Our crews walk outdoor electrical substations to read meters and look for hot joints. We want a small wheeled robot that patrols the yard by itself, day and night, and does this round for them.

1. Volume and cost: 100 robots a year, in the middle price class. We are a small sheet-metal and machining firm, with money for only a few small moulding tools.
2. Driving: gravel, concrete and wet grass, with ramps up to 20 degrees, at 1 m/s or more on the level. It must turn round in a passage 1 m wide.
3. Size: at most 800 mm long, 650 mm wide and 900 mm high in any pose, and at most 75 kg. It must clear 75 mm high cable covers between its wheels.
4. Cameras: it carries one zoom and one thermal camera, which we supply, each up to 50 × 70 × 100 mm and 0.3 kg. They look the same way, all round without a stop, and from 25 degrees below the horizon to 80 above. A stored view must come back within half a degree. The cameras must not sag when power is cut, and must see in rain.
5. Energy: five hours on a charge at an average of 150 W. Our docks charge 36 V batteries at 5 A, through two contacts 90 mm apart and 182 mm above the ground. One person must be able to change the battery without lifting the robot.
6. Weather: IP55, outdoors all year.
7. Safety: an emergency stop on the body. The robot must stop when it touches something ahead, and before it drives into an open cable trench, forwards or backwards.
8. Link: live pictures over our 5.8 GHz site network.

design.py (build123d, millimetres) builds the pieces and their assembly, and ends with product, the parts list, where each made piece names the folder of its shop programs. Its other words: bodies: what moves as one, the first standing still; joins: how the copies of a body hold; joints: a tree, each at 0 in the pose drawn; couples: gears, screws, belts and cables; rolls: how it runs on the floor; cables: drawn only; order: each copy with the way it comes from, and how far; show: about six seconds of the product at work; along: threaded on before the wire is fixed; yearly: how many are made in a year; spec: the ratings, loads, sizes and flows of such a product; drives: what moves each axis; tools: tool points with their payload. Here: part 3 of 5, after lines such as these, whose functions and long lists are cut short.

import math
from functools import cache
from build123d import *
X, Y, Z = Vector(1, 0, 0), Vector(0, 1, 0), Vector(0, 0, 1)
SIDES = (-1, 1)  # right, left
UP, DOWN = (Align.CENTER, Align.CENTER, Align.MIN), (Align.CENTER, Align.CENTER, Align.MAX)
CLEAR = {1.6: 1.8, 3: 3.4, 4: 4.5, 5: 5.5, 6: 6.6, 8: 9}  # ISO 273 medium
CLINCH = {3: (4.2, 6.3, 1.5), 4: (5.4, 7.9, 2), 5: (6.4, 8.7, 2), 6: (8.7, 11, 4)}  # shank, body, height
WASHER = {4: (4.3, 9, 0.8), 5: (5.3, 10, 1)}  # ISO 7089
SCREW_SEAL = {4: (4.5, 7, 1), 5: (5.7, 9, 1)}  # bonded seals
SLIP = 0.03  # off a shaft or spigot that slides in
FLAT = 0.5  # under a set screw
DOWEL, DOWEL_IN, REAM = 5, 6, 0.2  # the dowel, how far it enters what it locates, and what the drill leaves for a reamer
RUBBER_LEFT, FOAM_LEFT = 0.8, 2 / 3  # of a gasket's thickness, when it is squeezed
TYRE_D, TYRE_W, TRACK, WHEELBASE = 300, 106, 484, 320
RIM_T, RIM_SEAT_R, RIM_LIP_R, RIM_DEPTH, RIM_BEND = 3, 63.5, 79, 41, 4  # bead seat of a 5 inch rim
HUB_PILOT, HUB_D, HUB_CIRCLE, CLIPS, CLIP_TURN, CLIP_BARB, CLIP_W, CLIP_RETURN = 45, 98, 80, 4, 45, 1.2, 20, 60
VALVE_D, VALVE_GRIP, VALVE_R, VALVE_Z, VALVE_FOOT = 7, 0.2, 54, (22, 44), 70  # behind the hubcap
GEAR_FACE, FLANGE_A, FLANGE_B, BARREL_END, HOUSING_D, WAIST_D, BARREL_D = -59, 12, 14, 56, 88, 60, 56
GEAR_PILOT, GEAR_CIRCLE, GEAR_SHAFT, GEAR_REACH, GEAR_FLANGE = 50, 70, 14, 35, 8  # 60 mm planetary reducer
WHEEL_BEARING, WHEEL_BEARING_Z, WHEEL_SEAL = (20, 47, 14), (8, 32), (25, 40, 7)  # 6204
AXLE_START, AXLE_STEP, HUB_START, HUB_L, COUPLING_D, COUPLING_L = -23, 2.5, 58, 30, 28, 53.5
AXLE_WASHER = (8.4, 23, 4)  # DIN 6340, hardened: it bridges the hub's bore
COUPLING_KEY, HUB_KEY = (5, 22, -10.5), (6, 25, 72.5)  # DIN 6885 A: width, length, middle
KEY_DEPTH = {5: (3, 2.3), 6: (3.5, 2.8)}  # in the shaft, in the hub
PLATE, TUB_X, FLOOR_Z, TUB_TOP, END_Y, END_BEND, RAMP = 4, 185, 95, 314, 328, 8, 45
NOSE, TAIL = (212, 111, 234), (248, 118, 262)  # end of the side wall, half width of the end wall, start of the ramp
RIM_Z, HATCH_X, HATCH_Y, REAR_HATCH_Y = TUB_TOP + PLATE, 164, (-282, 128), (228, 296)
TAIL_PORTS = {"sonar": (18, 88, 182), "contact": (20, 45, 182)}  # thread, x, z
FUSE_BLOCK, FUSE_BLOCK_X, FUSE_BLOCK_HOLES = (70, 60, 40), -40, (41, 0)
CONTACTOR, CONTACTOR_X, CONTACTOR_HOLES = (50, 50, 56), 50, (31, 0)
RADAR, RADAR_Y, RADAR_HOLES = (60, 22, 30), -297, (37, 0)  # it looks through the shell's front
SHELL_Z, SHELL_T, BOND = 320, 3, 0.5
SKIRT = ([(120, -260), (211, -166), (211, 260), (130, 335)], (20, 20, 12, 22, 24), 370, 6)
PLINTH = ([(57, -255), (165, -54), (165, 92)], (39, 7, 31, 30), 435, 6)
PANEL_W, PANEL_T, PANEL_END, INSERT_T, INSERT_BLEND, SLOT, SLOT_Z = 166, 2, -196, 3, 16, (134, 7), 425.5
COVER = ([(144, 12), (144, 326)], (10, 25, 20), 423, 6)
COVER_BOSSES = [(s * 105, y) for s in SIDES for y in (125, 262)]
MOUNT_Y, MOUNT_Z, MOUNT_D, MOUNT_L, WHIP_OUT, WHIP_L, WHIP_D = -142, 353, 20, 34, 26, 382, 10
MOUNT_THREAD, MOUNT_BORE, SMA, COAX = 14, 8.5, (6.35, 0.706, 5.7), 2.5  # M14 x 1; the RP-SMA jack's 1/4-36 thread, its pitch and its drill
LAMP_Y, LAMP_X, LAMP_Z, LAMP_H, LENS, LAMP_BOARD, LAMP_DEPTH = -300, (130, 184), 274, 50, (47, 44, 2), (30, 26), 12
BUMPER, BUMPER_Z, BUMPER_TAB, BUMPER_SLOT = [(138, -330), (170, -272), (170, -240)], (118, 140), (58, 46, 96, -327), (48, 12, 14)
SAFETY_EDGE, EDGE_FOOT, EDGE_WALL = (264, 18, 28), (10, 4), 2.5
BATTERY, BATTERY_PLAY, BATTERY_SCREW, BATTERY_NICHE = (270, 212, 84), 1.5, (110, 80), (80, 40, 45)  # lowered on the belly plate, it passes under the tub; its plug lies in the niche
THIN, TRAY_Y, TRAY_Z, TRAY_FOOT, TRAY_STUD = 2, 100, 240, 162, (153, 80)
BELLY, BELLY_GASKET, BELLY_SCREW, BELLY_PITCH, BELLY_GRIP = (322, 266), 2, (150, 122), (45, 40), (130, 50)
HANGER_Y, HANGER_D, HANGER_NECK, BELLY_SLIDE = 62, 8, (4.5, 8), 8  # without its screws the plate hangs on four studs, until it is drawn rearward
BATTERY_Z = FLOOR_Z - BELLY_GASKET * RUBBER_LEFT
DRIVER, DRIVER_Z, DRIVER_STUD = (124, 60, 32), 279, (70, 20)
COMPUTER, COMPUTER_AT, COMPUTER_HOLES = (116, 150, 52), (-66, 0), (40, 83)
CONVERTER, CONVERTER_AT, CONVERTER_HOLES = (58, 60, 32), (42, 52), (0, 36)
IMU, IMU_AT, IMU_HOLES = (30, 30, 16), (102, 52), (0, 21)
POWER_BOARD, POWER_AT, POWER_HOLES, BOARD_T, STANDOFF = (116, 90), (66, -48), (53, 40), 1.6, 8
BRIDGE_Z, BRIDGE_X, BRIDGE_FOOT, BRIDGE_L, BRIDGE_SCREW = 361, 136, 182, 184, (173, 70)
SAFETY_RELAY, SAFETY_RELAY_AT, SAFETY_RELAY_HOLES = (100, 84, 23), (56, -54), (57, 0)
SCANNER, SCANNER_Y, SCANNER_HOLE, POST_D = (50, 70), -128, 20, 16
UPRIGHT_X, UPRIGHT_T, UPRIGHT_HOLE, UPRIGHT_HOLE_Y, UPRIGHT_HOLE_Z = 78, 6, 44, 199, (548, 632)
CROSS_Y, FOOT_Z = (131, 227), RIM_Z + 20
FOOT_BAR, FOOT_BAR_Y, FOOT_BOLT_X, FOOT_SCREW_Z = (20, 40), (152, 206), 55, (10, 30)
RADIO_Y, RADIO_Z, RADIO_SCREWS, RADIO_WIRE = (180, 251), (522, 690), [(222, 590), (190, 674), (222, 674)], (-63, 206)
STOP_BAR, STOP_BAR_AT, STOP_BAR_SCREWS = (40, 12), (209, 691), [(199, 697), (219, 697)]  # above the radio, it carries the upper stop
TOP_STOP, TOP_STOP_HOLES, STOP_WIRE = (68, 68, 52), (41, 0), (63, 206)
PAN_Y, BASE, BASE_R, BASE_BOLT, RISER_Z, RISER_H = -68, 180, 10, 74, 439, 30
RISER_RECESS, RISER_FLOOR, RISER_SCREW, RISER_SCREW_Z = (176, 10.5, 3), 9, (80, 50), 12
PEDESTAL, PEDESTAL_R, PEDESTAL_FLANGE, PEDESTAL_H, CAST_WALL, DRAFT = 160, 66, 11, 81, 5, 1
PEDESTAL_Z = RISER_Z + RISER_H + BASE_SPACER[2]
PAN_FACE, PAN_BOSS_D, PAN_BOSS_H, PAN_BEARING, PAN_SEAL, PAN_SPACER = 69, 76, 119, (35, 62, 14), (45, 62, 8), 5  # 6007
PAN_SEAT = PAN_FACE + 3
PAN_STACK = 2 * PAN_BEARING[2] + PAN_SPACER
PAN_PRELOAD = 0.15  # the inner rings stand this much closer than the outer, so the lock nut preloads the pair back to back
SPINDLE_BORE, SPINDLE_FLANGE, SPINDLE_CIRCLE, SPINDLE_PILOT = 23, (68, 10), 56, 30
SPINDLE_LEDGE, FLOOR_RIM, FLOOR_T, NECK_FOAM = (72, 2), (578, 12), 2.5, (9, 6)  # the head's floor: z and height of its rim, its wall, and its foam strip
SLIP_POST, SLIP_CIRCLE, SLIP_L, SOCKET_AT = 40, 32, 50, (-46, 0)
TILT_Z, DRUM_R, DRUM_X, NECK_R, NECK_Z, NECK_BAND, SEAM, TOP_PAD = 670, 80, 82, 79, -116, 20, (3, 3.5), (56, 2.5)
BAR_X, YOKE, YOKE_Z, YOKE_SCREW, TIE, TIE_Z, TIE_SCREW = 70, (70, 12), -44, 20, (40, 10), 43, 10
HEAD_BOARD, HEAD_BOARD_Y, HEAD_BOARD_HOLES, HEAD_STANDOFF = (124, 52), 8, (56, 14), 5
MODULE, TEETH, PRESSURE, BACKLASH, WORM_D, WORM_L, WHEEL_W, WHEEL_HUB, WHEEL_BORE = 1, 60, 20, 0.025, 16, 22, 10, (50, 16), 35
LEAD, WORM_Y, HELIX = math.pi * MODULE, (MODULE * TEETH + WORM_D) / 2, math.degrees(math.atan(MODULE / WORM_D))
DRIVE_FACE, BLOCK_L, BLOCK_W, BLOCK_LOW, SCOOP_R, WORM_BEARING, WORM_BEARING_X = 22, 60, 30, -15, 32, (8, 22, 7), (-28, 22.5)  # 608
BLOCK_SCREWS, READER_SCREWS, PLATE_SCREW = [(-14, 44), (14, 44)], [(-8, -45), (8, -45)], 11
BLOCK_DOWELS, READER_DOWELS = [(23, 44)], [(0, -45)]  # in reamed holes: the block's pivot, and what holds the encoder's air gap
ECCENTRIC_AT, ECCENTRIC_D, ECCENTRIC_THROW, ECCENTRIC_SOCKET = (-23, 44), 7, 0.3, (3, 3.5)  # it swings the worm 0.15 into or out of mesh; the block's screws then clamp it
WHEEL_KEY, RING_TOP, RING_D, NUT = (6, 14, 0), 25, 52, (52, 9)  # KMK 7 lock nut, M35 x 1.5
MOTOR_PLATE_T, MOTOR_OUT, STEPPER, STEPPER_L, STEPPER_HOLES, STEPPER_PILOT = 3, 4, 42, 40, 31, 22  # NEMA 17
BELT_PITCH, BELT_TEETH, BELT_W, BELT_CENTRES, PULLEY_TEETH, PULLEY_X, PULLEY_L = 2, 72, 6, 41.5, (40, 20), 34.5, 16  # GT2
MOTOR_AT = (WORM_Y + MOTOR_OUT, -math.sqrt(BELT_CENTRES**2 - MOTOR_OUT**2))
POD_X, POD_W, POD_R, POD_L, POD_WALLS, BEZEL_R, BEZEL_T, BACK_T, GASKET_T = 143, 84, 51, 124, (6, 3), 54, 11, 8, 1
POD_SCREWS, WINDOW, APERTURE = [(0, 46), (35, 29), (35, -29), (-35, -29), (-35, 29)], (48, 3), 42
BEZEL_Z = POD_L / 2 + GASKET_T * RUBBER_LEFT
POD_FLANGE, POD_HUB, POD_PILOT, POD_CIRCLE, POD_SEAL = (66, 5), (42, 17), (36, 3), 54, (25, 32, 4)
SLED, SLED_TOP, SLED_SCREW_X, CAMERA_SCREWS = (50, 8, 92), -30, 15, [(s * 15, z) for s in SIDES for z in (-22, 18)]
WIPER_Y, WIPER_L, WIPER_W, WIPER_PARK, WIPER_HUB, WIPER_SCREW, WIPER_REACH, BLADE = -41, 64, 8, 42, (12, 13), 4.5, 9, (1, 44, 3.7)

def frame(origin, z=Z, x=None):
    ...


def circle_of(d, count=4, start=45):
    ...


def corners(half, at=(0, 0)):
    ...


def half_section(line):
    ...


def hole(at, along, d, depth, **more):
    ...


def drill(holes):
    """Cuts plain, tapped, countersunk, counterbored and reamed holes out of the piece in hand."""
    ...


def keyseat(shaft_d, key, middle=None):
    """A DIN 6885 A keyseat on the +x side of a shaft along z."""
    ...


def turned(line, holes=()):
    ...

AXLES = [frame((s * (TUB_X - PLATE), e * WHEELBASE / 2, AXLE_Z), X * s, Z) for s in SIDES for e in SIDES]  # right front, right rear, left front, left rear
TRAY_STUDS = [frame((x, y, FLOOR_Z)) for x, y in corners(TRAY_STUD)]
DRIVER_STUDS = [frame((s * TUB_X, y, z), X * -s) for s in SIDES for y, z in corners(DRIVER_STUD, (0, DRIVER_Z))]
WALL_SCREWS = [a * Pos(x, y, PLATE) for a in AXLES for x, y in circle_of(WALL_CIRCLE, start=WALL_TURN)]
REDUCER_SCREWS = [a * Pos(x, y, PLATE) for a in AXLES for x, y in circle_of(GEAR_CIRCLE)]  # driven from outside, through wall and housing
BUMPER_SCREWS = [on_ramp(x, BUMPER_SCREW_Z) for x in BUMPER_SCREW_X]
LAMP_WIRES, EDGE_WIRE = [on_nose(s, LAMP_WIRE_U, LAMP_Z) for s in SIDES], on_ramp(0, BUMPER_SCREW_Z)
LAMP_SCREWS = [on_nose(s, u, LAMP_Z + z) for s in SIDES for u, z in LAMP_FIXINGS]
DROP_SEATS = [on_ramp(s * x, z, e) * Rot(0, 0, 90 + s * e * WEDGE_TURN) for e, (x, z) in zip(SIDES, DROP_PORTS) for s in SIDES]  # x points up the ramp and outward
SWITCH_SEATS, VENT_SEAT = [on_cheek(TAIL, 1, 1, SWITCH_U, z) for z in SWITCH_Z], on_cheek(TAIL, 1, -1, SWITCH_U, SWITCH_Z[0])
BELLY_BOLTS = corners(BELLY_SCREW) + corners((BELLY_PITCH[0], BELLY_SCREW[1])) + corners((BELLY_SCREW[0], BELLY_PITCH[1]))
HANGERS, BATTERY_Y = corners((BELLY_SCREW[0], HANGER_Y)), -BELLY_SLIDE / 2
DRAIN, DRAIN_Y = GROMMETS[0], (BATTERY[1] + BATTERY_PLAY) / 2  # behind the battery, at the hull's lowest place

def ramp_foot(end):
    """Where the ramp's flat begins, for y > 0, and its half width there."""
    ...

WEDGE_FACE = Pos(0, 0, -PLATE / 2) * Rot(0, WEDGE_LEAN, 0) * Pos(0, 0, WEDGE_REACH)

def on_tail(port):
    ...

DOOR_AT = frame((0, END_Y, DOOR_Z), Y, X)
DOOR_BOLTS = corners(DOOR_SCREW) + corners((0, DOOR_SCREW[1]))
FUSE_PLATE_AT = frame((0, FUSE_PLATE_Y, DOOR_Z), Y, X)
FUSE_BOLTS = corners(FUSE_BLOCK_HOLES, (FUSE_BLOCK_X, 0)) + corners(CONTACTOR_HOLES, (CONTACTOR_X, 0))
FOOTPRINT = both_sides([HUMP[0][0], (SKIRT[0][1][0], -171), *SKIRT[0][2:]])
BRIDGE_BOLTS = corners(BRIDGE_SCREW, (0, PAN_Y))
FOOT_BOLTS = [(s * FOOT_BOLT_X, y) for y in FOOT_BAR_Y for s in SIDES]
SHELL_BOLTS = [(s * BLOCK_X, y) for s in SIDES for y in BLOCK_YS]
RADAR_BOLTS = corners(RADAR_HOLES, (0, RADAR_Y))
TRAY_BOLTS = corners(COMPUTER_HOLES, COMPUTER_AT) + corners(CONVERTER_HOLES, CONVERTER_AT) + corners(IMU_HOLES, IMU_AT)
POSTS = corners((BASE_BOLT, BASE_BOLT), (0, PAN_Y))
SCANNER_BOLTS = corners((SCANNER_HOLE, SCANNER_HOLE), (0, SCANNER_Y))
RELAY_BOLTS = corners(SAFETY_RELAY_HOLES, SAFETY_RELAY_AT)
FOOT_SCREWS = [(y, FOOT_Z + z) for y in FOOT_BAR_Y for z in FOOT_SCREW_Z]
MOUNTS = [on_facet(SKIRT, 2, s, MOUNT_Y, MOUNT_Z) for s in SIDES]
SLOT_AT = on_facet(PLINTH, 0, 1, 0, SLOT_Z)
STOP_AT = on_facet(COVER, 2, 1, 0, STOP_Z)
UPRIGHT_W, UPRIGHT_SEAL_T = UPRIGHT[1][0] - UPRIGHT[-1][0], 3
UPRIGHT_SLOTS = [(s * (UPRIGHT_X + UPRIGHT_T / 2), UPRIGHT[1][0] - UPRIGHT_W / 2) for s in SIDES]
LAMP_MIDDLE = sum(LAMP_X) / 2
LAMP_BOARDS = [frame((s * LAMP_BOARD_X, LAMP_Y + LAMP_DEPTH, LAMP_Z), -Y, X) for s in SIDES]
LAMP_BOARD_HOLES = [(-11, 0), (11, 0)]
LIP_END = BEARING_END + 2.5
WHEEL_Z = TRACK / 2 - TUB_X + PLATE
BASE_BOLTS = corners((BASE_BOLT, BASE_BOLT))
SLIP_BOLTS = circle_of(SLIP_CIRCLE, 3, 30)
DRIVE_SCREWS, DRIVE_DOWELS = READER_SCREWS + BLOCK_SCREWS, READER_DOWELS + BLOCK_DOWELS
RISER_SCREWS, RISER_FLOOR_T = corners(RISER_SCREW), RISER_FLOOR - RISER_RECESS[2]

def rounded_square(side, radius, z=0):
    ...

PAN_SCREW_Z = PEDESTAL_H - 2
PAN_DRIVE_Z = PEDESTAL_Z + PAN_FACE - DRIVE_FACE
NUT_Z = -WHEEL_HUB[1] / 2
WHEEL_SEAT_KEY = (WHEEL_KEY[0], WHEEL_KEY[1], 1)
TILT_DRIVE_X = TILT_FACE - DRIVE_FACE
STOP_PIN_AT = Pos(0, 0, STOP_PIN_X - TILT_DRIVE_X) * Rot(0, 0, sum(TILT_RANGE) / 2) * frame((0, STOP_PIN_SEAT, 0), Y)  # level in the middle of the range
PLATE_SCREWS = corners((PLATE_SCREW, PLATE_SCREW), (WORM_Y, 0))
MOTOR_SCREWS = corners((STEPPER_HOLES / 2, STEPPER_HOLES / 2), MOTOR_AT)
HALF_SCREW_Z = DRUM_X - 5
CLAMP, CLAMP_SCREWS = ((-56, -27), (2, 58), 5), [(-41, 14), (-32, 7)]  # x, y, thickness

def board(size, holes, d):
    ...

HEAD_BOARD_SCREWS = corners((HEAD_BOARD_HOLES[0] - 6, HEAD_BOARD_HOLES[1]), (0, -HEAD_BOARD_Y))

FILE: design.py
def make_head_board():
    return board(HEAD_BOARD, HEAD_BOARD_SCREWS, 3.2)


def make_lamp_board():
    return board(LAMP_BOARD, LAMP_BOARD_HOLES, 2.7)


# ---------------------------------------------------------------- bought parts

HEADS = {1.6: (3, 1.5), 3: (5.5, 2.5), 4: (7, 3), 5: (8.5, 4), 6: (10, 5), 8: (13, 6)}  # ISO 4762: head, key


def hexagon(across, z=0):
    with BuildSketch(Plane.XY.offset(z)) as six:
        RegularPolygon(across / 2, 6, major_radius=False)
    return six.sketch


def screw(d, length, head, key, top, deep):
    with BuildPart() as piece:
        revolve(half_section([(0, -length), (d, -length, 0.12 * d), *head, (0, top)]), Axis.Z)
        extrude(hexagon(key, top), -deep, mode=Mode.SUBTRACT)
    return piece.part


def make_cap_screw(d, length):
    return screw(d, length, [(d, 0), (HEADS[d][0], 0), (HEADS[d][0], d, d / 12)], HEADS[d][1], d, 0.55 * d)


def make_button_screw(d, length):
    wide = {3: 5.7, 4: 7.6, 5: 9.5, 6: 10.5}[d]
    return screw(d, length, [(d, 0), (wide, 0), (wide, 0.08 * d), (0.85 * wide, 0.3 * d), (0.5 * wide, 0.55 * d)], 0.62 * d, 0.55 * d, 0.35 * d)


def make_sunk_screw(d, length):
    return screw(d, length, [(d, -0.62 * d), (2.24 * d, 0)], 2 * d / 3, 0, 0.45 * d)


def make_set_screw(d, length):
    return screw(d, length, [(d, 0)], d / 2, 0, 0.4 * length)


def make_tapping_screw():
    return screw(2.2, 6.5, [(2.2, 0), (4, 0), (4, 1.6, 0.5)], 1.5, 1.6, 1)


def make_nut(d, across, body, high):
    with BuildPart() as nut:
        extrude(hexagon(across), body)
        Cylinder(0.45 * across, high, align=UP)  # the nylon insert's collar
        Hole(d / 2)
    return nut.part


def make_ring(bore, d, high, z=0):
    return turned([(bore, z), (d, z), (d, z + high), (bore, z + high)])


def make_clinch_nut(d):
    shank, body, high = CLINCH[d]
    return turned([(d, -0.9), (shank, -0.9), (shank, 0), (body, 0), (body, high), (d, high)])


def make_closed_nut():
    shank, body, _ = CLINCH[5]
    return turned([(5, -0.9), (shank, -0.9), (shank, 0), (body, 0), (body, 8.5, 0.8), (0, 8.5), (0, 7.5), (5, 7.5)])


def make_stud(d, length):
    return turned([(0, 0), (d, 0), (d, length, 0.4), (0, length)])


def make_dowel(d, length):
    return turned([(0, 0), (d, 0, d / 10), (d, length, d / 10), (0, length)])


def make_hanger():
    (neck, long), d = HANGER_NECK, HANGER_D
    return turned([(0, 1), (d + 2, 1), (d + 2, 0), (d, 0), (d, -PLATE), (neck, -PLATE), (neck, -PLATE - long), (d, -PLATE - long), (d, -PLATE - long - 2, 1), (0, -PLATE - long - 2)])


def make_sleeve_nut():
    with BuildPart() as nut:
        revolve(half_section([(0, 3), (8, 3, 0.5), (8, 0), (5.9, 0), (5.9, -13, 0.4), (4, -13), (4, -2), (0, -2)]), Axis.Z)
        extrude(hexagon(3, 3), -2.5, mode=Mode.SUBTRACT)
    return nut.part


def make_hex_standoff(length, stud):
    with BuildPart() as standoff:
        extrude(hexagon(5.5), length)
        Cylinder(1.5, stud, align=DOWN)
        drill([hole((0, 0, length), -Z, 3, min(8, length - 0.5), flat=True)])
    return standoff.part


def make_inner_ring(size):
    bore, d, wide = size
    return turned([(bore, 0, 0.5), (bore + 0.32 * (d - bore), 0), (bore + 0.32 * (d - bore), wide), (bore, wide, 0.5)])


def make_outer_ring(size):
    bore, d, wide = size
    return turned([(bore + 0.32 * (d - bore) + 0.6, 0), (d, 0, 0.5), (d, wide, 0.5), (bore + 0.32 * (d - bore) + 0.6, wide)])


def make_seal(size):
    """Its lip points to z = 0."""
    bore, d, wide = size
    return turned([(d, 0, 0.4), (d, wide, 0.4), (bore, wide), (bore, wide - 0.6), (bore + 3, wide - 2), (bore, 2), (bore + 2.5, 0.5), (bore + 5, 0.5), (bore + 5, wide - 2), (d - 4, wide - 2), (d - 4, 0)])


def make_slim_seal():
    """Its lip is drawn free, 0.4 into the shaft."""
    bore, d, wide = POD_SEAL
    return turned([(d, 0, 0.3), (d, wide, 0.3), (bore + 2, wide), (bore - 0.8, 1.5), (bore + 1, 0.8), (bore + 3.4, wide - 1.4), (d - 2.4, wide - 1.4), (d - 2.4, 0)])


def make_shaft_circlip(groove, t, lug, wide, eye, ear, gap):
    """DIN 471. It thins toward its lugs, which lie at -y."""
    inner, across = groove / 2, gap / 2 + ear / 2
    with BuildPart() as ring:
        with BuildSketch() as flat:
            with Locations((0, 0.2 * wide)):
                Circle(inner + 0.8 * wide)
            with Locations(*[(s * across, -0.6 * inner) for s in SIDES]):
                Rectangle(ear, inner + lug, align=(Align.CENTER, Align.MAX))
            Circle(inner + lug, mode=Mode.INTERSECT)
            Circle(inner, mode=Mode.SUBTRACT)
            Rectangle(gap, inner + 2 * lug, align=(Align.CENTER, Align.MAX), mode=Mode.SUBTRACT)
            fillet(flat.vertices(), 0.15 * wide)
            with Locations(*[(s * across, -math.sqrt((inner + lug - eye) ** 2 - across**2)) for s in SIDES]):
                Circle(eye / 2, mode=Mode.SUBTRACT)
        extrude(amount=t)
    return ring.part


def make_bore_circlip(groove, t, lug, wide, eye, gap):
    """DIN 472."""
    outer = groove / 2
    reach, across = outer - lug + eye, gap / 2 + eye
    turn = math.asin(across / reach)
    with BuildPart() as ring:
        with BuildSketch() as flat:
            Circle(outer + wide)
            with Locations((0, -0.2 * wide)):
                Circle(outer - 0.8 * wide, mode=Mode.SUBTRACT)
            with Locations(Rot(0, 0, math.degrees(turn)) * Pos(-gap / 4, -outer)):
                Rectangle(2 * eye + gap / 2, 2 * lug)
            mirror(about=Plane.YZ)
            Circle(outer, mode=Mode.INTERSECT)
            Rectangle(gap, 2 * outer, align=(Align.CENTER, Align.MAX), mode=Mode.SUBTRACT)
            fillet(flat.vertices(), 0.2 * wide)
            with Locations(*[(s * across, -reach * math.cos(turn)) for s in SIDES]):
                Circle(eye / 2, mode=Mode.SUBTRACT)
        extrude(amount=t)
    return ring.part


def make_key(key):
    with BuildPart() as piece:
        with BuildSketch():
            SlotOverall(key[1], key[0])
        extrude(amount=key[0])
        chamfer(piece.edges().filter_by(Plane.XY), 0.3)
    return piece.part


def make_panel_nut(d, pitch, across, t):
    lead = 0.4 * pitch
    with BuildPart() as nut:
        revolve(half_section([(d + lead, 0), (1.16 * across, 0), (1.16 * across, t - 0.052 * across), (0.98 * across, t), (d + lead, t), (d, t - lead / 2), (d, lead / 2)]), Axis.Z)
        extrude(hexagon(across), t, mode=Mode.INTERSECT)
    return nut.part


def make_grommet(d, cables, wall):
    """Each cable has a hole of its own, a tenth too small."""
    line = [(0, 1.5), (d + 3, 1.5, 0.6), (d + 3, 0), (d, 0), (d, -wall), (d + 2, -wall), (d + 2, -wall - 1.5, 0.6), (0, -wall - 1.5)]
    return turned(line, [hole((x, y, 1.5), -Z, 0.9 * size, wall + 3) for x, y, size in cables])


def make_drain_valve():
    """A grommet that ends in a pair of lips."""
    with BuildPart() as valve:
        add(make_grommet(*DRAIN))
        for root, lips, mode in ((2.5, (3, 0.5), Mode.ADD), (1.2, (2, 0.1), Mode.SUBTRACT)):
            with BuildSketch(Plane.XY.offset(1.5)):
                Circle(root)
            with BuildSketch(Plane.XY.offset(5)):
                Ellipse(*lips)
            loft(mode=mode)
    return valve.part


def make_o_ring():
    with BuildPart() as ring:
        Torus(2, 0.5)
    return ring.part


def make_tyre():
    r, w = TYRE_D / 2, TYRE_W / 2
    bead = [(RIM_SEAT_R - 1.5, RIM_DEPTH - 9), (RIM_SEAT_R + 2.5, RIM_DEPTH - 5.3), (RIM_LIP_R + 0.5, RIM_DEPTH - 2.9)]
    side = [bead[-1], (r - 62, w - 6), (r - 46, w - 1), (r - 27, w - 6), (r - 11, w - 20), (r - 2, w - 39)]
    other = lambda points: [(x, -z) for x, z in points[::-1]]
    with BuildPart() as tyre:
        with BuildSketch(Plane.XZ):
            with BuildLine():
                Spline(*side, (r, 0), *other(side))
                Polyline(*other(bead), *bead)
            make_face()
            with Locations((r - 42, 0)):  # the air in the tube
                Ellipse(34, w - 9, mode=Mode.SUBTRACT)
        revolve(axis=Axis.Z)
        drill([hole((0, VALVE_R, VALVE_Z[0]), Y, VALVE_D - VALVE_GRIP, VALVE_FOOT - VALVE_R, flat=True)])  # the tube's spud
    return tyre.part


def make_tyre_valve():
    with BuildPart() as valve:
        with Locations(frame((0, VALVE_R, VALVE_Z[0]), Y)):
            Cylinder(VALVE_D / 2, VALVE_FOOT - VALVE_R, align=UP)
        with Locations((0, VALVE_R, VALVE_Z[0] - 4)):  # the elbow with its cap
            Cylinder(4, VALVE_Z[1] - VALVE_Z[0] + 4, align=UP)
    return valve.part


SERVO, SERVO_BACK, SERVO_FOOT, SERVO_L = 60, 58, 46, 109
REDUCER_TAPS = [hole((x, y, 0), -Z, 5, GEAR_FLANGE, flat=True) for x, y in circle_of(GEAR_CIRCLE)]


def make_reducer():
    with BuildPart() as case:
        extrude(rounded_square(SERVO, 4), -GEAR_FLANGE)
        Cylinder(GEAR_PILOT / 2 - SLIP / 2, 3, align=UP)
        Cylinder(29, SERVO_BACK + SERVO / 2, align=DOWN)
        with Locations(frame((0, 0, -SERVO_BACK), X, Y)):
            Cylinder(19, SERVO_FOOT - 9, align=UP)
            with Locations((0, 0, SERVO_FOOT)):
                Box(SERVO, SERVO, 10, align=DOWN)
        drill(REDUCER_TAPS + [hole((0, 0, 3), -Z, 17.2, 25, flat=True)])
    return case.part


def make_servo():
    with BuildPart() as motor:
        Box(SERVO, SERVO, SERVO_L - 26, align=UP)
        chamfer(motor.edges().filter_by(Axis.Z), 7)
        Cylinder(SERVO / 2 - 2, SERVO_L, align=UP)  # brake and encoder
        with Locations((0, -SERVO / 2, SERVO_L - 38)):  # power and feedback sockets
            Box(36, 12, 16)
    return motor.part


def make_reducer_shaft():
    with BuildPart() as shaft:
        revolve(half_section([(0, -21.9), (17, -21.9), (17, 7.3), (GEAR_SHAFT - SLIP, 7.3), (GEAR_SHAFT - SLIP, GEAR_REACH, 0.7), (0, GEAR_REACH)]), Axis.Z)
        extrude(keyseat(GEAR_SHAFT, (5, 22, 21)), 5, dir=X)
    return shaft.part


def eared_box(size, holes, d, ear=3, fins=0):
    """An electronics case on z = 0, with a flange that has the holes."""
    with BuildPart() as case:
        Box(*size, align=UP)
        fillet(case.edges().filter_by(Axis.Z), 3)
        Box(max(size[0] - 6, 2 * holes[0] + 14), max(size[1] - 6, 2 * holes[1] + 14), ear, align=UP)
        if fins:
            with Locations((0, 0, size[2])), GridLocations((size[0] - 12) / fins, 1, fins, 1):
                Box(4, size[1], 10, mode=Mode.SUBTRACT)
        drill([hole((x, y, ear), -Z, d, ear, flat=True) for x, y in corners(holes)])
    return case.part


def make_driver():
    return eared_box(DRIVER, DRIVER_STUD, CLEAR[4], fins=9)


def make_computer():
    return eared_box(COMPUTER, COMPUTER_HOLES, CLEAR[4], fins=11)


def make_converter():
    return eared_box(CONVERTER, CONVERTER_HOLES, CLEAR[4], fins=5)


def make_imu():
    return eared_box(IMU, IMU_HOLES, CLEAR[4])


def make_radar():
    return eared_box(RADAR, RADAR_HOLES, CLEAR[4])


def make_fuse_block():
    return eared_box(FUSE_BLOCK, FUSE_BLOCK_HOLES, CLEAR[4])


def make_contactor():
    return eared_box(CONTACTOR, CONTACTOR_HOLES, CLEAR[4])


def make_safety_relay():
    return eared_box(SAFETY_RELAY, SAFETY_RELAY_HOLES, CLEAR[4])


def make_top_stop():
    return eared_box(TOP_STOP, TOP_STOP_HOLES, CLEAR[4])


def make_block(size, radius, holes=()):
    with BuildPart() as block:
        Box(*size, align=UP)
        fillet(block.edges().filter_by(Axis.Z), radius)
        drill(holes)
    return block.part


def sockets(places, along, d, depth):
    return [hole(p, along, d, depth, flat=True) for p in places]


SCANNER_TAPS = sockets([(x, y, 0) for x, y in corners((SCANNER_HOLE, SCANNER_HOLE))], Z, 4, 8)
RADIO_MIDDLE = (0, sum(RADIO_Y) / 2, RADIO_Z[0])
RADIO_TAPS = [h for s in SIDES for h in sockets([Vector(s * UPRIGHT_X, y, z) - RADIO_MIDDLE for y, z in RADIO_SCREWS], X * -s, 6, 12)]
CAMERA_TAPS = sockets([(x, SLED_TOP, z) for x, z in CAMERA_SCREWS], Y, 3, 6)
BATTERY_TAPS = sockets([(x, y, 0) for x, y in corners(BATTERY_SCREW)], Z, 5, 10)
READER_TAPS = sockets([(x, y, DRIVE_FACE) for x, y in READER_SCREWS], -Z, 4, 8)
STEPPER_TAPS = sockets([(x, y, 0) for x, y in corners((STEPPER_HOLES / 2, STEPPER_HOLES / 2))], -Z, 3, 4.5)
WIPER_TAPS = sockets([(s * WIPER_SCREW, 0, 0) for s in SIDES], -Z, 1.6, 2.5)


def make_battery():
    with BuildPart() as pack:
        add(make_block(BATTERY, 6, BATTERY_TAPS))
        with Locations((0, BATTERY[1] / 2, BATTERY[2])):
            Box(*BATTERY_NICHE, align=(Align.CENTER, Align.MAX, Align.MAX), mode=Mode.SUBTRACT)
    return pack.part


def make_safety_edge():
    """A hollow rubber profile with closed ends, on a foot at z = 0."""
    (long, wide, high), foot = SAFETY_EDGE, EDGE_FOOT
    with BuildPart() as edge:
        Box(long, *foot, align=UP)
        for wall, mode in ((0, Mode.ADD), (EDGE_WALL, Mode.SUBTRACT)):
            with BuildSketch(Plane.YZ) as section:
                with Locations((0, foot[1] + high / 2)):
                    Rectangle(wide - 2 * wall, high - 2 * wall)
                fillet(section.vertices().group_by(Axis.Y)[-1], wide / 3 - wall)
            extrude(amount=long / 2 - wall, both=True, mode=mode)
    return edge.part


def make_scanner():
    with BuildPart() as scanner:
        extrude(rounded_square(SCANNER[0], 3), SCANNER[1] - 28)
        Cylinder(SCANNER[0] / 2 - 2, SCANNER[1], align=UP)
        drill(SCANNER_TAPS)
    return scanner.part


def make_radio():
    return make_block((2 * UPRIGHT_X, RADIO_Y[1] - RADIO_Y[0], RADIO_Z[1] - RADIO_Z[0]), 4, RADIO_TAPS)


def make_shell_gasket():
    with BuildPart() as gasket:
        with BuildSketch() as ring:
            Polygon(*FOOTPRINT, align=None)
            fillet(ring.vertices(), 8)
            offset(amount=-7, mode=Mode.SUBTRACT)
        extrude(amount=(SHELL_Z - RIM_Z) / FOAM_LEFT)
    return gasket.part


def make_panel_part(d, collar, high, deep):
    return turned([(0, -deep), (d, -deep, 1), (d, 0), (collar, 0), (collar, high, 1), (0, high)])


def make_stop_head():
    return turned([(0, 11), (20, 11), (20, 20), (40, 22), (40, 32, 3), (0, 35)])


JACK_IN, JACK_COLLAR, JACK_OUT = 3.7, 1.5, 8.5


def make_antenna_jack():
    return turned([(0, -JACK_IN), (SMA[0], -JACK_IN, 0.4), (SMA[0], 0), (9, 0), (9, JACK_COLLAR), (SMA[0], JACK_COLLAR), (SMA[0], JACK_OUT, 0.4), (0, JACK_OUT)])

def make_antenna_base():
    return turned([(0, JACK_OUT + 1), (SMA[0], JACK_OUT + 1), (SMA[0], JACK_COLLAR), (11, JACK_COLLAR), (11, 20), (14, 22), (14, 44, 2), (0, 44)])


PLUG_Z = (3, 14, 46)  # the socket's collar and nose, and the plug's tail


def make_head_socket():
    collar, nose, _ = PLUG_Z
    return turned([(0, -13), (20, -13, 1), (20, 0), (27, 0), (27, collar), (20, collar), (20, nose, 0.7), (0, nose)])


def make_head_plug():
    collar, nose, tail = PLUG_Z
    return turned([(0, nose), (20, nose), (20, collar + 1, 0.5), (26, collar + 1, 1), (26, nose + 6), (22, nose + 8), (22, tail, 1), (0, tail)])


def make_whip():
    return turned([(0, 44), (WHIP_D, 44), (WHIP_D - 1, WHIP_L - 12), (WHIP_D - 4, WHIP_L - 10), (0, WHIP_L - 10)])


def make_slip_ring():
    return turned([(0, 0), (SLIP_CIRCLE + 8, 0), (SLIP_CIRCLE + 8, 3), (22, 3), (22, SLIP_L), (8.2, SLIP_L), (8.2, 20), (0, 20)], sockets([(x, y, 3) for x, y in SLIP_BOLTS], -Z, CLEAR[3], 3))


def make_slip_rotor():
    return turned([(0, 20.1), (8, 20.1), (8, SLIP_L + 2), (SPINDLE_BORE, SLIP_L + 2), (SPINDLE_BORE, SLIP_L + 10, 1), (0, SLIP_L + 10)])


def make_lock_nut():
    with BuildPart() as nut:
        revolve(half_section([(WHEEL_BORE, 0), (NUT[0] - 8, 0), (NUT[0], -2), (NUT[0], -NUT[1]), (WHEEL_BORE, -NUT[1])]), Axis.Z)
        with PolarLocations(NUT[0] / 2, 4):
            Box(4, 5, 3 * NUT[1], mode=Mode.SUBTRACT)
    return nut.part


def make_encoder_ring():
    low = WHEEL_HUB[1] / 2
    return turned([(WHEEL_BORE, low), (RING_D, low), (RING_D, low + 10), (42, low + 10), (42, RING_TOP), (WHEEL_BORE, RING_TOP)])


def make_encoder_reader():
    with BuildPart() as reader:
        with Locations((0, -RING_D / 2 - 0.3, DRIVE_FACE)):
            Box(28, 25, 12, align=(Align.CENTER, Align.MAX, Align.MAX))
        drill(READER_TAPS + sockets([(x, y, DRIVE_FACE) for x, y in READER_DOWELS], -Z, DOWEL, DOWEL_IN + 1))
    return reader.part


def make_stepper():
    with BuildPart() as motor:
        Box(STEPPER, STEPPER, STEPPER_L, align=DOWN)
        chamfer(motor.edges().filter_by(Axis.Z), 4)
        Cylinder(STEPPER_PILOT / 2, 2, align=UP)
        with Locations((0, -STEPPER / 2, 5 - STEPPER_L)):  # its socket
            Box(16, 8, 9)
        drill(STEPPER_TAPS + [hole((0, 0, 2), -Z, 5.2, 32, flat=True)])
    return motor.part


def flatted(line, start):
    """A motor's shaft with a flat on +x, from start to its tip."""
    with BuildPart() as shaft:
        revolve(half_section(line), Axis.Z)
        with Locations((line[1][0] / 2 - FLAT, 0, start)):
            Box(2, 10, 30, align=(Align.MIN, Align.CENTER, Align.MIN), mode=Mode.SUBTRACT)
    return shaft.part


def make_stepper_shaft():
    return flatted([(0, -29.9), (5, -29.9), (5, 24, 0.3), (0, 24)], 9)


BELT_R = [n * BELT_PITCH / (2 * math.pi) for n in PULLEY_TEETH]
BELT_LEAN = math.asin((BELT_R[0] - BELT_R[1]) / BELT_CENTRES)
BELT_TURN = math.degrees(math.asin(MOTOR_OUT / BELT_CENTRES))
BELT_RUN = BELT_CENTRES * math.cos(BELT_LEAN)
BELT_TOOTH, BELT_LAND, BELT_BACK = [(-0.6, 0), (-0.3, 0.65), (0.3, 0.65), (0.6, 0)], 0.26, 0.38
PULLEY_SCREW_Z, PULLEY_HUBS, PULLEY_BORES = 12.5, (18, 16), (WORM_BEARING[0], 5)


def on_belt(s, out):
    """The point s along the pitch line, clockwise from the top of the large pulley, and so far outside it."""
    (r1, r2), a = BELT_R, BELT_LEAN
    for centre, r, start, sweep in ((0, r1, math.pi / 2 - a, 0), (BELT_CENTRES, r2, math.pi / 2 - a, math.pi - 2 * a), (0, r1, a - math.pi / 2, math.pi + 2 * a + 1)):
        turn = start - min(s / r, sweep)
        s -= r * (start - turn)
        if s <= BELT_RUN:
            return centre + (r + out) * math.cos(turn) + s * math.sin(turn), (r + out) * math.sin(turn) - s * math.cos(turn)
        s -= BELT_RUN


def make_belt():
    inside = [on_belt((k + 0.5) * BELT_PITCH + u, -BELT_LAND - deep) for k in range(BELT_TEETH) for u, deep in BELT_TOOTH]
    a, b = on_belt(0, BELT_BACK), on_belt(BELT_RUN, BELT_BACK)
    with BuildPart() as belt:
        with BuildSketch():
            with BuildLine():
                Line(a, b)
                ThreePointArc(b, (BELT_CENTRES + BELT_R[1] + BELT_BACK, 0), (b[0], -b[1]))
                Line((b[0], -b[1]), (a[0], -a[1]))
                ThreePointArc((a[0], -a[1]), (-BELT_R[0] - BELT_BACK, 0), a)
            make_face()
            Polygon(*inside[::-1], align=None, mode=Mode.SUBTRACT)
        extrude(amount=BELT_W / 2, both=True)
    return belt.part


def pulley_tap(k):
    return hole((0, PULLEY_HUBS[k] / 2, PULLEY_SCREW_Z), -Y, 3, (PULLEY_HUBS[k] - PULLEY_BORES[k]) / 2 + 0.6, flat=True)


def make_pulley(k):
    """k is 0 for the worm's pulley and 1 for the motor's."""
    r, teeth = BELT_R[k], PULLEY_TEETH[k]
    x, y = on_belt(((BELT_TEETH - 5, math.ceil(BELT_RUN / BELT_PITCH) + 2)[k] + 0.5) * BELT_PITCH, 0)
    with BuildPart() as pulley:
        with BuildSketch(Plane.XY.offset(1)):
            Circle(r - BELT_LAND)
            with PolarLocations(r - BELT_LAND, teeth, math.degrees(math.atan2(y, x - k * BELT_CENTRES)) + BELT_TURN):
                Rectangle(1.5, 1.25, mode=Mode.SUBTRACT)
        extrude(amount=BELT_W + 1)
        with Locations((0, 0, 0.5), (0, 0, BELT_W + 2.5)):
            Cylinder(r + 1.3, 1)
        with Locations((0, 0, PULLEY_L)):
            Cylinder(PULLEY_HUBS[k] / 2, PULLEY_L - BELT_W - 3, align=DOWN)
        Hole(PULLEY_BORES[k] / 2)
        drill([pulley_tap(k)])
    return pulley.part


CAMERA_SOCKET, CAMERA_SOCKET_Z = (26, 39, 12), 12  # on top and well forward, so that it is plugged before the camera slides in


def make_zoom_camera():
    with BuildPart() as camera:
        with Locations((0, 0, -34)):
            Box(50, -2 * SLED_TOP, 80, align=UP)
        Cylinder(APERTURE / 2 + 1, BEZEL_Z - 2, align=UP)
        with Locations((0, CAMERA_SOCKET[1] / 2, CAMERA_SOCKET_Z)):
            Box(*CAMERA_SOCKET, align=UP)
        drill(CAMERA_TAPS)
    return camera.part


def make_thermal_camera():
    with BuildPart() as camera:
        with Locations((0, 0, -30)):
            Box(45, 45, 54, align=UP)
        with Locations((0, SLED_TOP + 4, -28)):  # its foot
            Box(42, 8, 52, align=UP)
        Cylinder(APERTURE / 2, BEZEL_Z - 2, align=UP)
        with Locations((0, CAMERA_SOCKET[1] / 2, CAMERA_SOCKET_Z)):
            Box(*CAMERA_SOCKET, align=UP)
        drill(CAMERA_TAPS)
    return camera.part


def make_wiper_motor():
    with BuildPart() as motor:
        Box(12, 10, 31, align=DOWN)
        with Locations((7, 0, -10)):  # its socket
            Box(4, 6, 8)
        drill(WIPER_TAPS + [hole((0, 0, 0), -Z, 3.1, 8, flat=True)])
    return motor.part


def make_wiper_shaft():
    return flatted([(0, -7.9), (3 - SLIP, -7.9), (3 - SLIP, BEZEL_T + WIPER_REACH, 0.2), (0, BEZEL_T + WIPER_REACH)], BEZEL_T + 1.5)


def make_disc(d, t):
    return turned([(0, 0), (d, 0), (d, t), (0, t)])


# ---------------------------------------------------------------- where each copy lies

HERE, FLIP, SEAL_T = Location(), Rot(180, 0, 0), 0.85  # the sealing washer as squeezed
HEAD_AT = Pos(0, PAN_Y, TILT_Z)
HALVES = [frame((0, PAN_Y, TILT_Z), X * s, Z) for s in SIDES]
DRIVES = [Pos(0, PAN_Y, PAN_DRIVE_Z), HALVES[1] * Pos(0, 0, TILT_DRIVE_X)]  # pan, tilt
PEDESTAL_AT, RISER_AT = Pos(0, PAN_Y, PEDESTAL_Z), Pos(0, PAN_Y, RISER_Z)
WHEELS = [a * Pos(0, 0, WHEEL_Z) for a in AXLES]
PODS = [frame((s * POD_X, PAN_Y, TILT_Z), -Y, X) for s in SIDES]
TUBES = [frame((s * POD_X, PAN_Y, TILT_Z), Y * -s, X * s) for s in SIDES]
BEZELS, BACKS = [p * Pos(0, 0, BEZEL_Z) for p in PODS], [p * Rot(0, 180, 0) * Pos(0, 0, BEZEL_Z) for p in PODS]
WIPERS = [b * Pos(0, WIPER_Y, BEZEL_T) * Rot(0, 0, WIPER_PARK) for b in BEZELS]
POD_FLANGES = [h * Pos(0, 0, POD_X - POD_W / 2 - POD_HUB[1]) for h in HALVES]
WORM_AT, STEPPER_AT = frame((0, WORM_Y, 0), X, -Y), frame((BLOCK_L / 2, *MOTOR_AT), X, Y)
PULLEYS_AT = [frame((PULLEY_X, y, z), X, -Z) for y, z in ((WORM_Y, 0), MOTOR_AT)]
PLATE_AT = frame((BLOCK_L / 2, 0, 0), X, Y)
SLIP_AT = RISER_AT * Pos(0, 0, RISER_FLOOR + SLIP_POST)
SOCKET_PLACE = RISER_AT * Pos(*SOCKET_AT, RISER_RECESS[2]) * FLIP
BATTERY_AT, DOOR_ON = Pos(0, BATTERY_Y, BATTERY_Z), DOOR_AT * Pos(0, 0, BELLY_GASKET * RUBBER_LEFT)
JACKS = [m * frame((MOUNT_D / 2, 0, SEAL_T + WHIP_OUT), X) for m in MOUNTS]
TOP_STOP_AT = Pos(0, STOP_BAR_AT[0], STOP_BAR_AT[1] + STOP_BAR[1])
HEAD_BOARD_AT = HEAD_AT * Pos(0, HEAD_BOARD_Y, TIE_Z + TIE[1] / 2 + HEAD_STANDOFF)
POWER_BOARD_AT = Pos(*POWER_AT, TRAY_Z - THIN + STANDOFF)
INNER_SEATS = [p * Pos(0, 0, -PLATE) * Rot(0, 180, 0) for p in DROP_SEATS]
PORT_SEATS = {port: on_tail(port) for port in TAIL_PORTS}
PORTS, STOP_ON = {port: [p * Pos(0, 0, SEAL_T) for p in seats] for port, seats in PORT_SEATS.items()}, STOP_AT * Pos(0, 0, SEAL_T)


def within(frames, *places):
    return [f * p for f in frames for p in places]


def along(frames, *heights):
    return within(frames, *[Pos(0, 0, z) for z in heights])


def spots(points, z, turn=HERE):
    return [Pos(x, y, z) * turn for x, y in points]


def key_at(shaft_d, key):
    return frame((shaft_d / 2 - KEY_DEPTH[key[0]][0], 0, key[2]), X, Z)


AT = {
    **dict.fromkeys(("Tub", "Nose", "Tail", "Rim plate", "Cross member", "Tray", "Bridge", "Shell", "Front panel", "Deck insert", "Rear cover", "Right lamp housing", "Left lamp housing", "Bumper"), [HERE]),
    **{f"{name} gusset": [frame((s * ramp_foot(end)[1], e * end[0], FLOOR_Z + PLATE / 2), Z * s * e, X * s) for s in SIDES] for name, e, end in zip(("Nose", "Tail"), SIDES, (NOSE, TAIL))},
    "Fuse plate": [FUSE_PLATE_AT],
    "Fuse plate nut": within([FUSE_PLATE_AT], *spots(FUSE_BOLTS, -PLATE, FLIP)),
    "Fuse block": [FUSE_PLATE_AT * Pos(FUSE_BLOCK_X, 0)],
    "Contactor": [FUSE_PLATE_AT * Pos(CONTACTOR_X, 0)],
    "Fuse plate screw": within([FUSE_PLATE_AT], *spots(FUSE_BOLTS, 3)),
    "Door nut": within([DOOR_AT], *spots(DOOR_BOLTS, -PLATE, FLIP)),
    "Door gasket": [DOOR_AT],
    "Door": [DOOR_ON],
    "Door screw": within([DOOR_ON], *spots(DOOR_BOLTS, PLATE)),
    "Radar nut": spots(RADAR_BOLTS, TUB_TOP, FLIP),
    "Radar": [Pos(0, RADAR_Y, RIM_Z)],
    "Radar screw": spots(RADAR_BOLTS, RIM_Z + 3),
    "Sensor wedge": DROP_SEATS + INNER_SEATS,
    "Drop sensor seal": within(DROP_SEATS, WEDGE_FACE),
    "Drop sensor": along(within(DROP_SEATS, WEDGE_FACE), SEAL_T),
    "Drop sensor nut": within(INNER_SEATS, WEDGE_FACE),
    "Hull vent seal": [VENT_SEAT],
    "Hull vent": along([VENT_SEAT], SEAL_T),
    "Hull vent nut": [VENT_SEAT * Pos(0, 0, -PLATE) * FLIP],
    "Tray stud": TRAY_STUDS,
    "Driver stud": DRIVER_STUDS,
    "Bridge nut": spots(BRIDGE_BOLTS, TUB_TOP, FLIP),
    "Foot nut": spots(FOOT_BOLTS, FOOT_Z - PLATE, FLIP),
    "Belly nut": spots(BELLY_BOLTS, FLOOR_Z + PLATE),
    "Belly hanger": spots(HANGERS, FLOOR_Z + PLATE),
    "Belly gasket": [Pos(0, 0, BATTERY_Z)],
    "Belly plate": [Pos(0, 0, BATTERY_Z - PLATE)],
    "Drain valve": [Pos(0, DRAIN_Y, BATTERY_Z - PLATE) * FLIP],
    "Belly screw": spots(BELLY_BOLTS, BATTERY_Z - PLATE, FLIP),
    "Axle housing": AXLES,
    "Wheel bearing outer": along(AXLES, *WHEEL_BEARING_Z),
    "Wheel bearing inner": along(AXLES, *WHEEL_BEARING_Z),
    "Wheel spacer": along(AXLES, WHEEL_BEARING_Z[0] + WHEEL_BEARING[2]),
    "Axle spacer": along(AXLES, WHEEL_BEARING_Z[0] + WHEEL_BEARING[2]),
    "Housing circlip": along(AXLES, WHEEL_BEARING_Z[0] - 1.75),
    "Axle circlip": along(AXLES, WHEEL_BEARING_Z[0] - 1.2),
    "Wheel seal": along(AXLES, LIP_END),
    "Axle": AXLES,
    "Coupling key": within(AXLES, key_at(GEAR_SHAFT, COUPLING_KEY)),
    "Hub key": within(AXLES, key_at(WHEEL_BEARING[0], HUB_KEY)),
    "Coupling": along(AXLES, AXLE_STEP - COUPLING_L),
    "Wall screw": WALL_SCREWS,
    "Reducer": along(AXLES, GEAR_FACE),
    "Reducer shaft": along(AXLES, GEAR_FACE),
    "Servo": [frame((a * Pos(SERVO_FOOT, 0, GEAR_FACE - SERVO_BACK)).position, Z, X * math.copysign(1, a.position.Y)) for a in AXLES],
    "Reducer screw": REDUCER_SCREWS,
    "Hub": along(AXLES, HUB_START),
    "Rim half": within(WHEELS, HERE, FLIP),
    "Tyre": WHEELS,
    "Tyre valve": WHEELS,
    "Wheel bolt": within(WHEELS, *spots(circle_of(HUB_CIRCLE), -RIM_T, FLIP)),
    "Axle washer": along(AXLES, HUB_START + HUB_L),
    "Axle screw": along(AXLES, HUB_START + HUB_L + AXLE_WASHER[2]),
    "Wheel ring": WHEELS,
    "Hubcap": within(WHEELS, Rot(0, 0, CLIP_TURN)),
    "Bumper insert": within(BUMPER_SCREWS, FLIP),
    "Bumper screw": within(BUMPER_SCREWS, Pos(0, 0, -PLATE) * FLIP),
    "Safety edge": [frame((0, BUMPER[0][1] + EDGE_FOOT[1], sum(BUMPER_Z) / 2), -Y, X)],
    "Lamp insert": within(LAMP_SCREWS, FLIP),
    "Lamp screw": within(LAMP_SCREWS, Pos(0, 0, -PLATE) * FLIP),
    "Lamp board": LAMP_BOARDS,
    "Lamp board screw": within(LAMP_BOARDS, *spots(LAMP_BOARD_HOLES, BOARD_T)),
    "Lamp lens": [frame((s * LAMP_MIDDLE, LAMP_Y + LENS[2], LAMP_Z), -Y, X) for s in SIDES],
    "Grommet": [*LAMP_WIRES, EDGE_WIRE],
    "Cover grommet": [Pos(*RADIO_WIRE, COVER[2])],
    "Sonar": PORTS["sonar"],
    "Sonar seal": PORT_SEATS["sonar"],
    "Sonar nut": within(PORT_SEATS["sonar"], Pos(0, 0, -PLATE) * FLIP),
    "Charging contact": PORTS["contact"],
    "Contact seal": PORT_SEATS["contact"],
    "Contact nut": within(PORT_SEATS["contact"], Pos(0, 0, -PLATE) * FLIP),
    "Key switch": along(SWITCH_SEATS[:1], SEAL_T),
    "Reset button": along(SWITCH_SEATS[1:], SEAL_T),
    "Switch seal": [*SWITCH_SEATS, STOP_AT],
    "Switch nut": [*within(SWITCH_SEATS, Pos(0, 0, -PLATE) * FLIP), STOP_AT * Pos(0, 0, -SHELL_T) * FLIP],
    "Battery": [BATTERY_AT],
    "Battery screw": within([BATTERY_AT], *spots(corners(BATTERY_SCREW), -PLATE, FLIP)),
    "Tray clinch nut": spots(TRAY_BOLTS, TRAY_Z - THIN, FLIP),
    "Board standoff": within([POWER_BOARD_AT], *spots(corners(POWER_HOLES), -STANDOFF)),
    "Tray washer": along(TRAY_STUDS, PLATE + THIN),
    "Tray nut": along(TRAY_STUDS, PLATE + THIN + WASHER[5][2]),
    "Servo driver": [frame((s * (TUB_X - PLATE), 0, DRIVER_Z), X * -s, Y) for s in SIDES],
    "Driver washer": along(DRIVER_STUDS, PLATE + 3),
    "Driver nut": along(DRIVER_STUDS, PLATE + 3 + WASHER[4][2]),
    "Computer": [Pos(*COMPUTER_AT, TRAY_Z)],
    "Converter": [Pos(*CONVERTER_AT, TRAY_Z)],
    "Inertial unit": [Pos(*IMU_AT, TRAY_Z)],
    "Tray screw": spots(TRAY_BOLTS, TRAY_Z + 3),
    "Power board": [POWER_BOARD_AT],
    "Power board screw": within([POWER_BOARD_AT], *spots(corners(POWER_HOLES), BOARD_T)),
    "Post": spots(POSTS, BRIDGE_Z),
    "Post screw": spots(POSTS, BRIDGE_Z - PLATE, FLIP),
    "Scanner": [Pos(0, SCANNER_Y, BRIDGE_Z)],
    "Scanner screw": spots(SCANNER_BOLTS, BRIDGE_Z - PLATE, FLIP),
    "Relay nut": spots(RELAY_BOLTS, BRIDGE_Z - PLATE, FLIP),
    "Safety relay": [Pos(*SAFETY_RELAY_AT, BRIDGE_Z)],
    "Relay screw": spots(RELAY_BOLTS, BRIDGE_Z + 3),
    "Bridge washer": spots(BRIDGE_BOLTS, RIM_Z + PLATE),
    "Bridge screw": spots(BRIDGE_BOLTS, RIM_Z + PLATE + WASHER[5][2]),
    "Foot bar": [Pos(0, y, FOOT_Z) for y in FOOT_BAR_Y],
    "Foot bolt": spots(FOOT_BOLTS, FOOT_Z + FOOT_BAR[1]),
    "Upright": [frame((x, 0, 0), X, Y) for x in (-UPRIGHT_X - UPRIGHT_T, UPRIGHT_X)],
    "Upright screw": [frame((s * (UPRIGHT_X + UPRIGHT_T), y, z), X * s) for s in SIDES for y, z in FOOT_SCREWS],
    "Radio": [Pos(*RADIO_MIDDLE)],
    "Radio screw": [frame((s * (UPRIGHT_X + UPRIGHT_T), y, z), X * s) for s in SIDES for y, z in RADIO_SCREWS],
    "Stop bar": [Pos(0, *STOP_BAR_AT)],
    "Stop bar screw": [frame((s * (UPRIGHT_X + UPRIGHT_T), y, z), X * s) for s in SIDES for y, z in STOP_BAR_SCREWS],
    "Top stop": [TOP_STOP_AT],
    "Top stop head": [TOP_STOP_AT * Pos(0, 0, TOP_STOP[2] - 11)],
    "Top stop screw": within([TOP_STOP_AT], *spots(corners(TOP_STOP_HOLES), 3)),
    "Stop grommet": [Pos(*STOP_WIRE, COVER[2])],
    "Shell gasket": [Pos(0, 0, RIM_Z)],
    "Shell block": [frame((x, y, RIM_Z), Z, (x, 0, 0)) for x, y in SHELL_BOLTS],
    "Shell insert": spots(SHELL_BOLTS, RIM_Z, FLIP),
    "Shell screw": spots(SHELL_BOLTS, TUB_TOP, FLIP),
    "Scan window": [SLOT_AT * Pos(0, 0, BOND - PANEL_T)],
    "Cover insert": spots(COVER_BOSSES, SKIRT[2], FLIP),
    "Cover screw": spots(COVER_BOSSES, SKIRT[2] - SHELL_T, FLIP),
    "Stop button": [STOP_ON],
    "Stop button head": [STOP_ON],
    "Mount seal": MOUNTS,
    "Antenna mount": along(MOUNTS, SEAL_T),
    "Mount nut": within(MOUNTS, Pos(0, 0, -SHELL_T) * FLIP),
    "Antenna jack": JACKS,
    "Antenna base": JACKS,
    "Whip": JACKS,
    "Upright seal": spots(UPRIGHT_SLOTS, COVER[2] - SHELL_T - UPRIGHT_SEAL_T),
    "Deck gasket": [Pos(0, PAN_Y, PLINTH[2] + INSERT_T)],
    "Base gasket": along([RISER_AT], RISER_H),
    "Base spacer": within([RISER_AT], *spots(BASE_BOLTS + RISER_SCREWS, RISER_H)),
    "Riser screw": within([RISER_AT], *spots(RISER_SCREWS, RISER_SCREW_Z, FLIP)),
    "Riser": [RISER_AT],
    "Head socket": [SOCKET_PLACE],
    "Head plug": [SOCKET_PLACE],
    "Socket nut": [SOCKET_PLACE * Pos(0, 0, -RISER_FLOOR_T) * FLIP],
    "Slip ring post": within([RISER_AT], *spots(SLIP_BOLTS, RISER_FLOOR)),
    "Slip ring": [SLIP_AT],
    "Slip ring rotor": [SLIP_AT],
    "Slip ring screw": within([SLIP_AT], *spots(SLIP_BOLTS, 3)),
    "Pedestal": [PEDESTAL_AT],
    "Head bolt": within([PEDESTAL_AT], *spots(BASE_BOLTS, PEDESTAL_FLANGE - 6)),
    "Pan bearing outer": along([PEDESTAL_AT], PAN_SEAT, PAN_SEAT + PAN_BEARING[2] + PAN_SPACER),
    "Pan bearing inner": along([PEDESTAL_AT], PAN_SEAT, PAN_SEAT + PAN_BEARING[2] + PAN_SPACER - PAN_PRELOAD),
    "Pan spacer": along([PEDESTAL_AT], PAN_SEAT + PAN_BEARING[2]),
    "Spindle spacer": along([PEDESTAL_AT], PAN_SEAT + PAN_BEARING[2]),
    "Pan circlip": along([PEDESTAL_AT], PAN_SEAT + PAN_STACK),
    "Pan seal": along([PEDESTAL_AT], PAN_BOSS_H - PAN_SEAL[2] - 0.5),
    "Spindle": DRIVES[:1],
    "Neck floor": [Pos(0, PAN_Y)],
    "Neck seal": [Pos(0, PAN_Y, FLOOR_RIM[0] + 1)],
    "Cross shaft": DRIVES[1:],
    "Stop pin": [DRIVES[1] * STOP_PIN_AT],
    "Encoder ring": DRIVES,
    "Encoder reader": DRIVES,
    "Wheel key": within(DRIVES, key_at(WHEEL_BORE, WHEEL_SEAT_KEY)),
    "Worm wheel": DRIVES,
    "Lock nut": along(DRIVES, NUT_Z),
    "Worm block": DRIVES,
    "Worm": within(DRIVES, WORM_AT),
    "Worm bearing outer": along(within(DRIVES, WORM_AT), *WORM_BEARING_X),
    "Worm bearing inner": along(within(DRIVES, WORM_AT), *WORM_BEARING_X),
    "Worm shim": along(within(DRIVES, WORM_AT), WORM_BEARING_X[1] + WORM_BEARING[2]),  # chosen to take up the worm's end play
    "Motor plate": within(DRIVES, PLATE_AT),
    "Plate screw": within(within(DRIVES, PLATE_AT), *spots(PLATE_SCREWS, MOTOR_PLATE_T)),
    "Stepper": within(DRIVES, STEPPER_AT),
    "Stepper shaft": within(DRIVES, STEPPER_AT),
    "Stepper screw": within(within(DRIVES, PLATE_AT), *spots(MOTOR_SCREWS, MOTOR_PLATE_T)),
    "Worm pulley": within(DRIVES, PULLEYS_AT[0]),
    "Motor pulley": within(DRIVES, PULLEYS_AT[1]),
    "Worm pulley screw": within(DRIVES, PULLEYS_AT[0] * frame((0, PULLEY_BORES[0] / 2 - FLAT + 5, PULLEY_SCREW_Z), Y)),
    "Motor pulley screw": within(DRIVES, PULLEYS_AT[1] * frame((0, PULLEY_BORES[1] / 2 - FLAT + 5, PULLEY_SCREW_Z), Y)),
    "Belt": within(DRIVES, PULLEYS_AT[0] * Pos(0, 0, BELT_W / 2 + 1.5) * Rot(0, 0, BELT_TURN)),
    "Pan screw seal": within([PEDESTAL_AT], *spots(DRIVE_SCREWS, PAN_SCREW_Z - SCREW_SEAL[4][2])),
    "Tilt screw seal": within(HALVES[1:], *spots(DRIVE_SCREWS, HALF_SCREW_Z - SCREW_SEAL[4][2])),
    "Pan drive screw": within([PEDESTAL_AT], *spots(DRIVE_SCREWS, PAN_SCREW_Z)),
    "Tilt drive screw": within(HALVES[1:], *spots(DRIVE_SCREWS, HALF_SCREW_Z)),
    "Pan dowel": within(DRIVES[:1], *spots(DRIVE_DOWELS, DRIVE_FACE - DOWEL_IN)),
    "Tilt dowel": within(DRIVES[1:], *spots(DRIVE_DOWELS, DRIVE_FACE - DOWEL_IN)),
    "Pan eccentric": within(DRIVES[:1], Pos(*ECCENTRIC_AT, DRIVE_FACE)),
    "Tilt eccentric": within(DRIVES[1:], Pos(*ECCENTRIC_AT, DRIVE_FACE)),
    "Yoke bar": [HEAD_AT * Pos(0, 0, YOKE_Z)],
    "Yoke screw": within([HEAD_AT], *spots(circle_of(SPINDLE_CIRCLE), YOKE_Z + YOKE[1] / 2 - 5.5)),
    "Tie bar": [HEAD_AT * Pos(0, 0, TIE_Z)],
    "Lead clamp": [HEAD_AT],
    "Clamp screw": within([HEAD_AT], *spots(CLAMP_SCREWS, TIE_Z - TIE[1] / 2 - CLAMP[2], FLIP)),
    "Head board post": within([HEAD_BOARD_AT], *spots(HEAD_BOARD_SCREWS, -HEAD_STANDOFF)),
    "Head board": [HEAD_BOARD_AT],
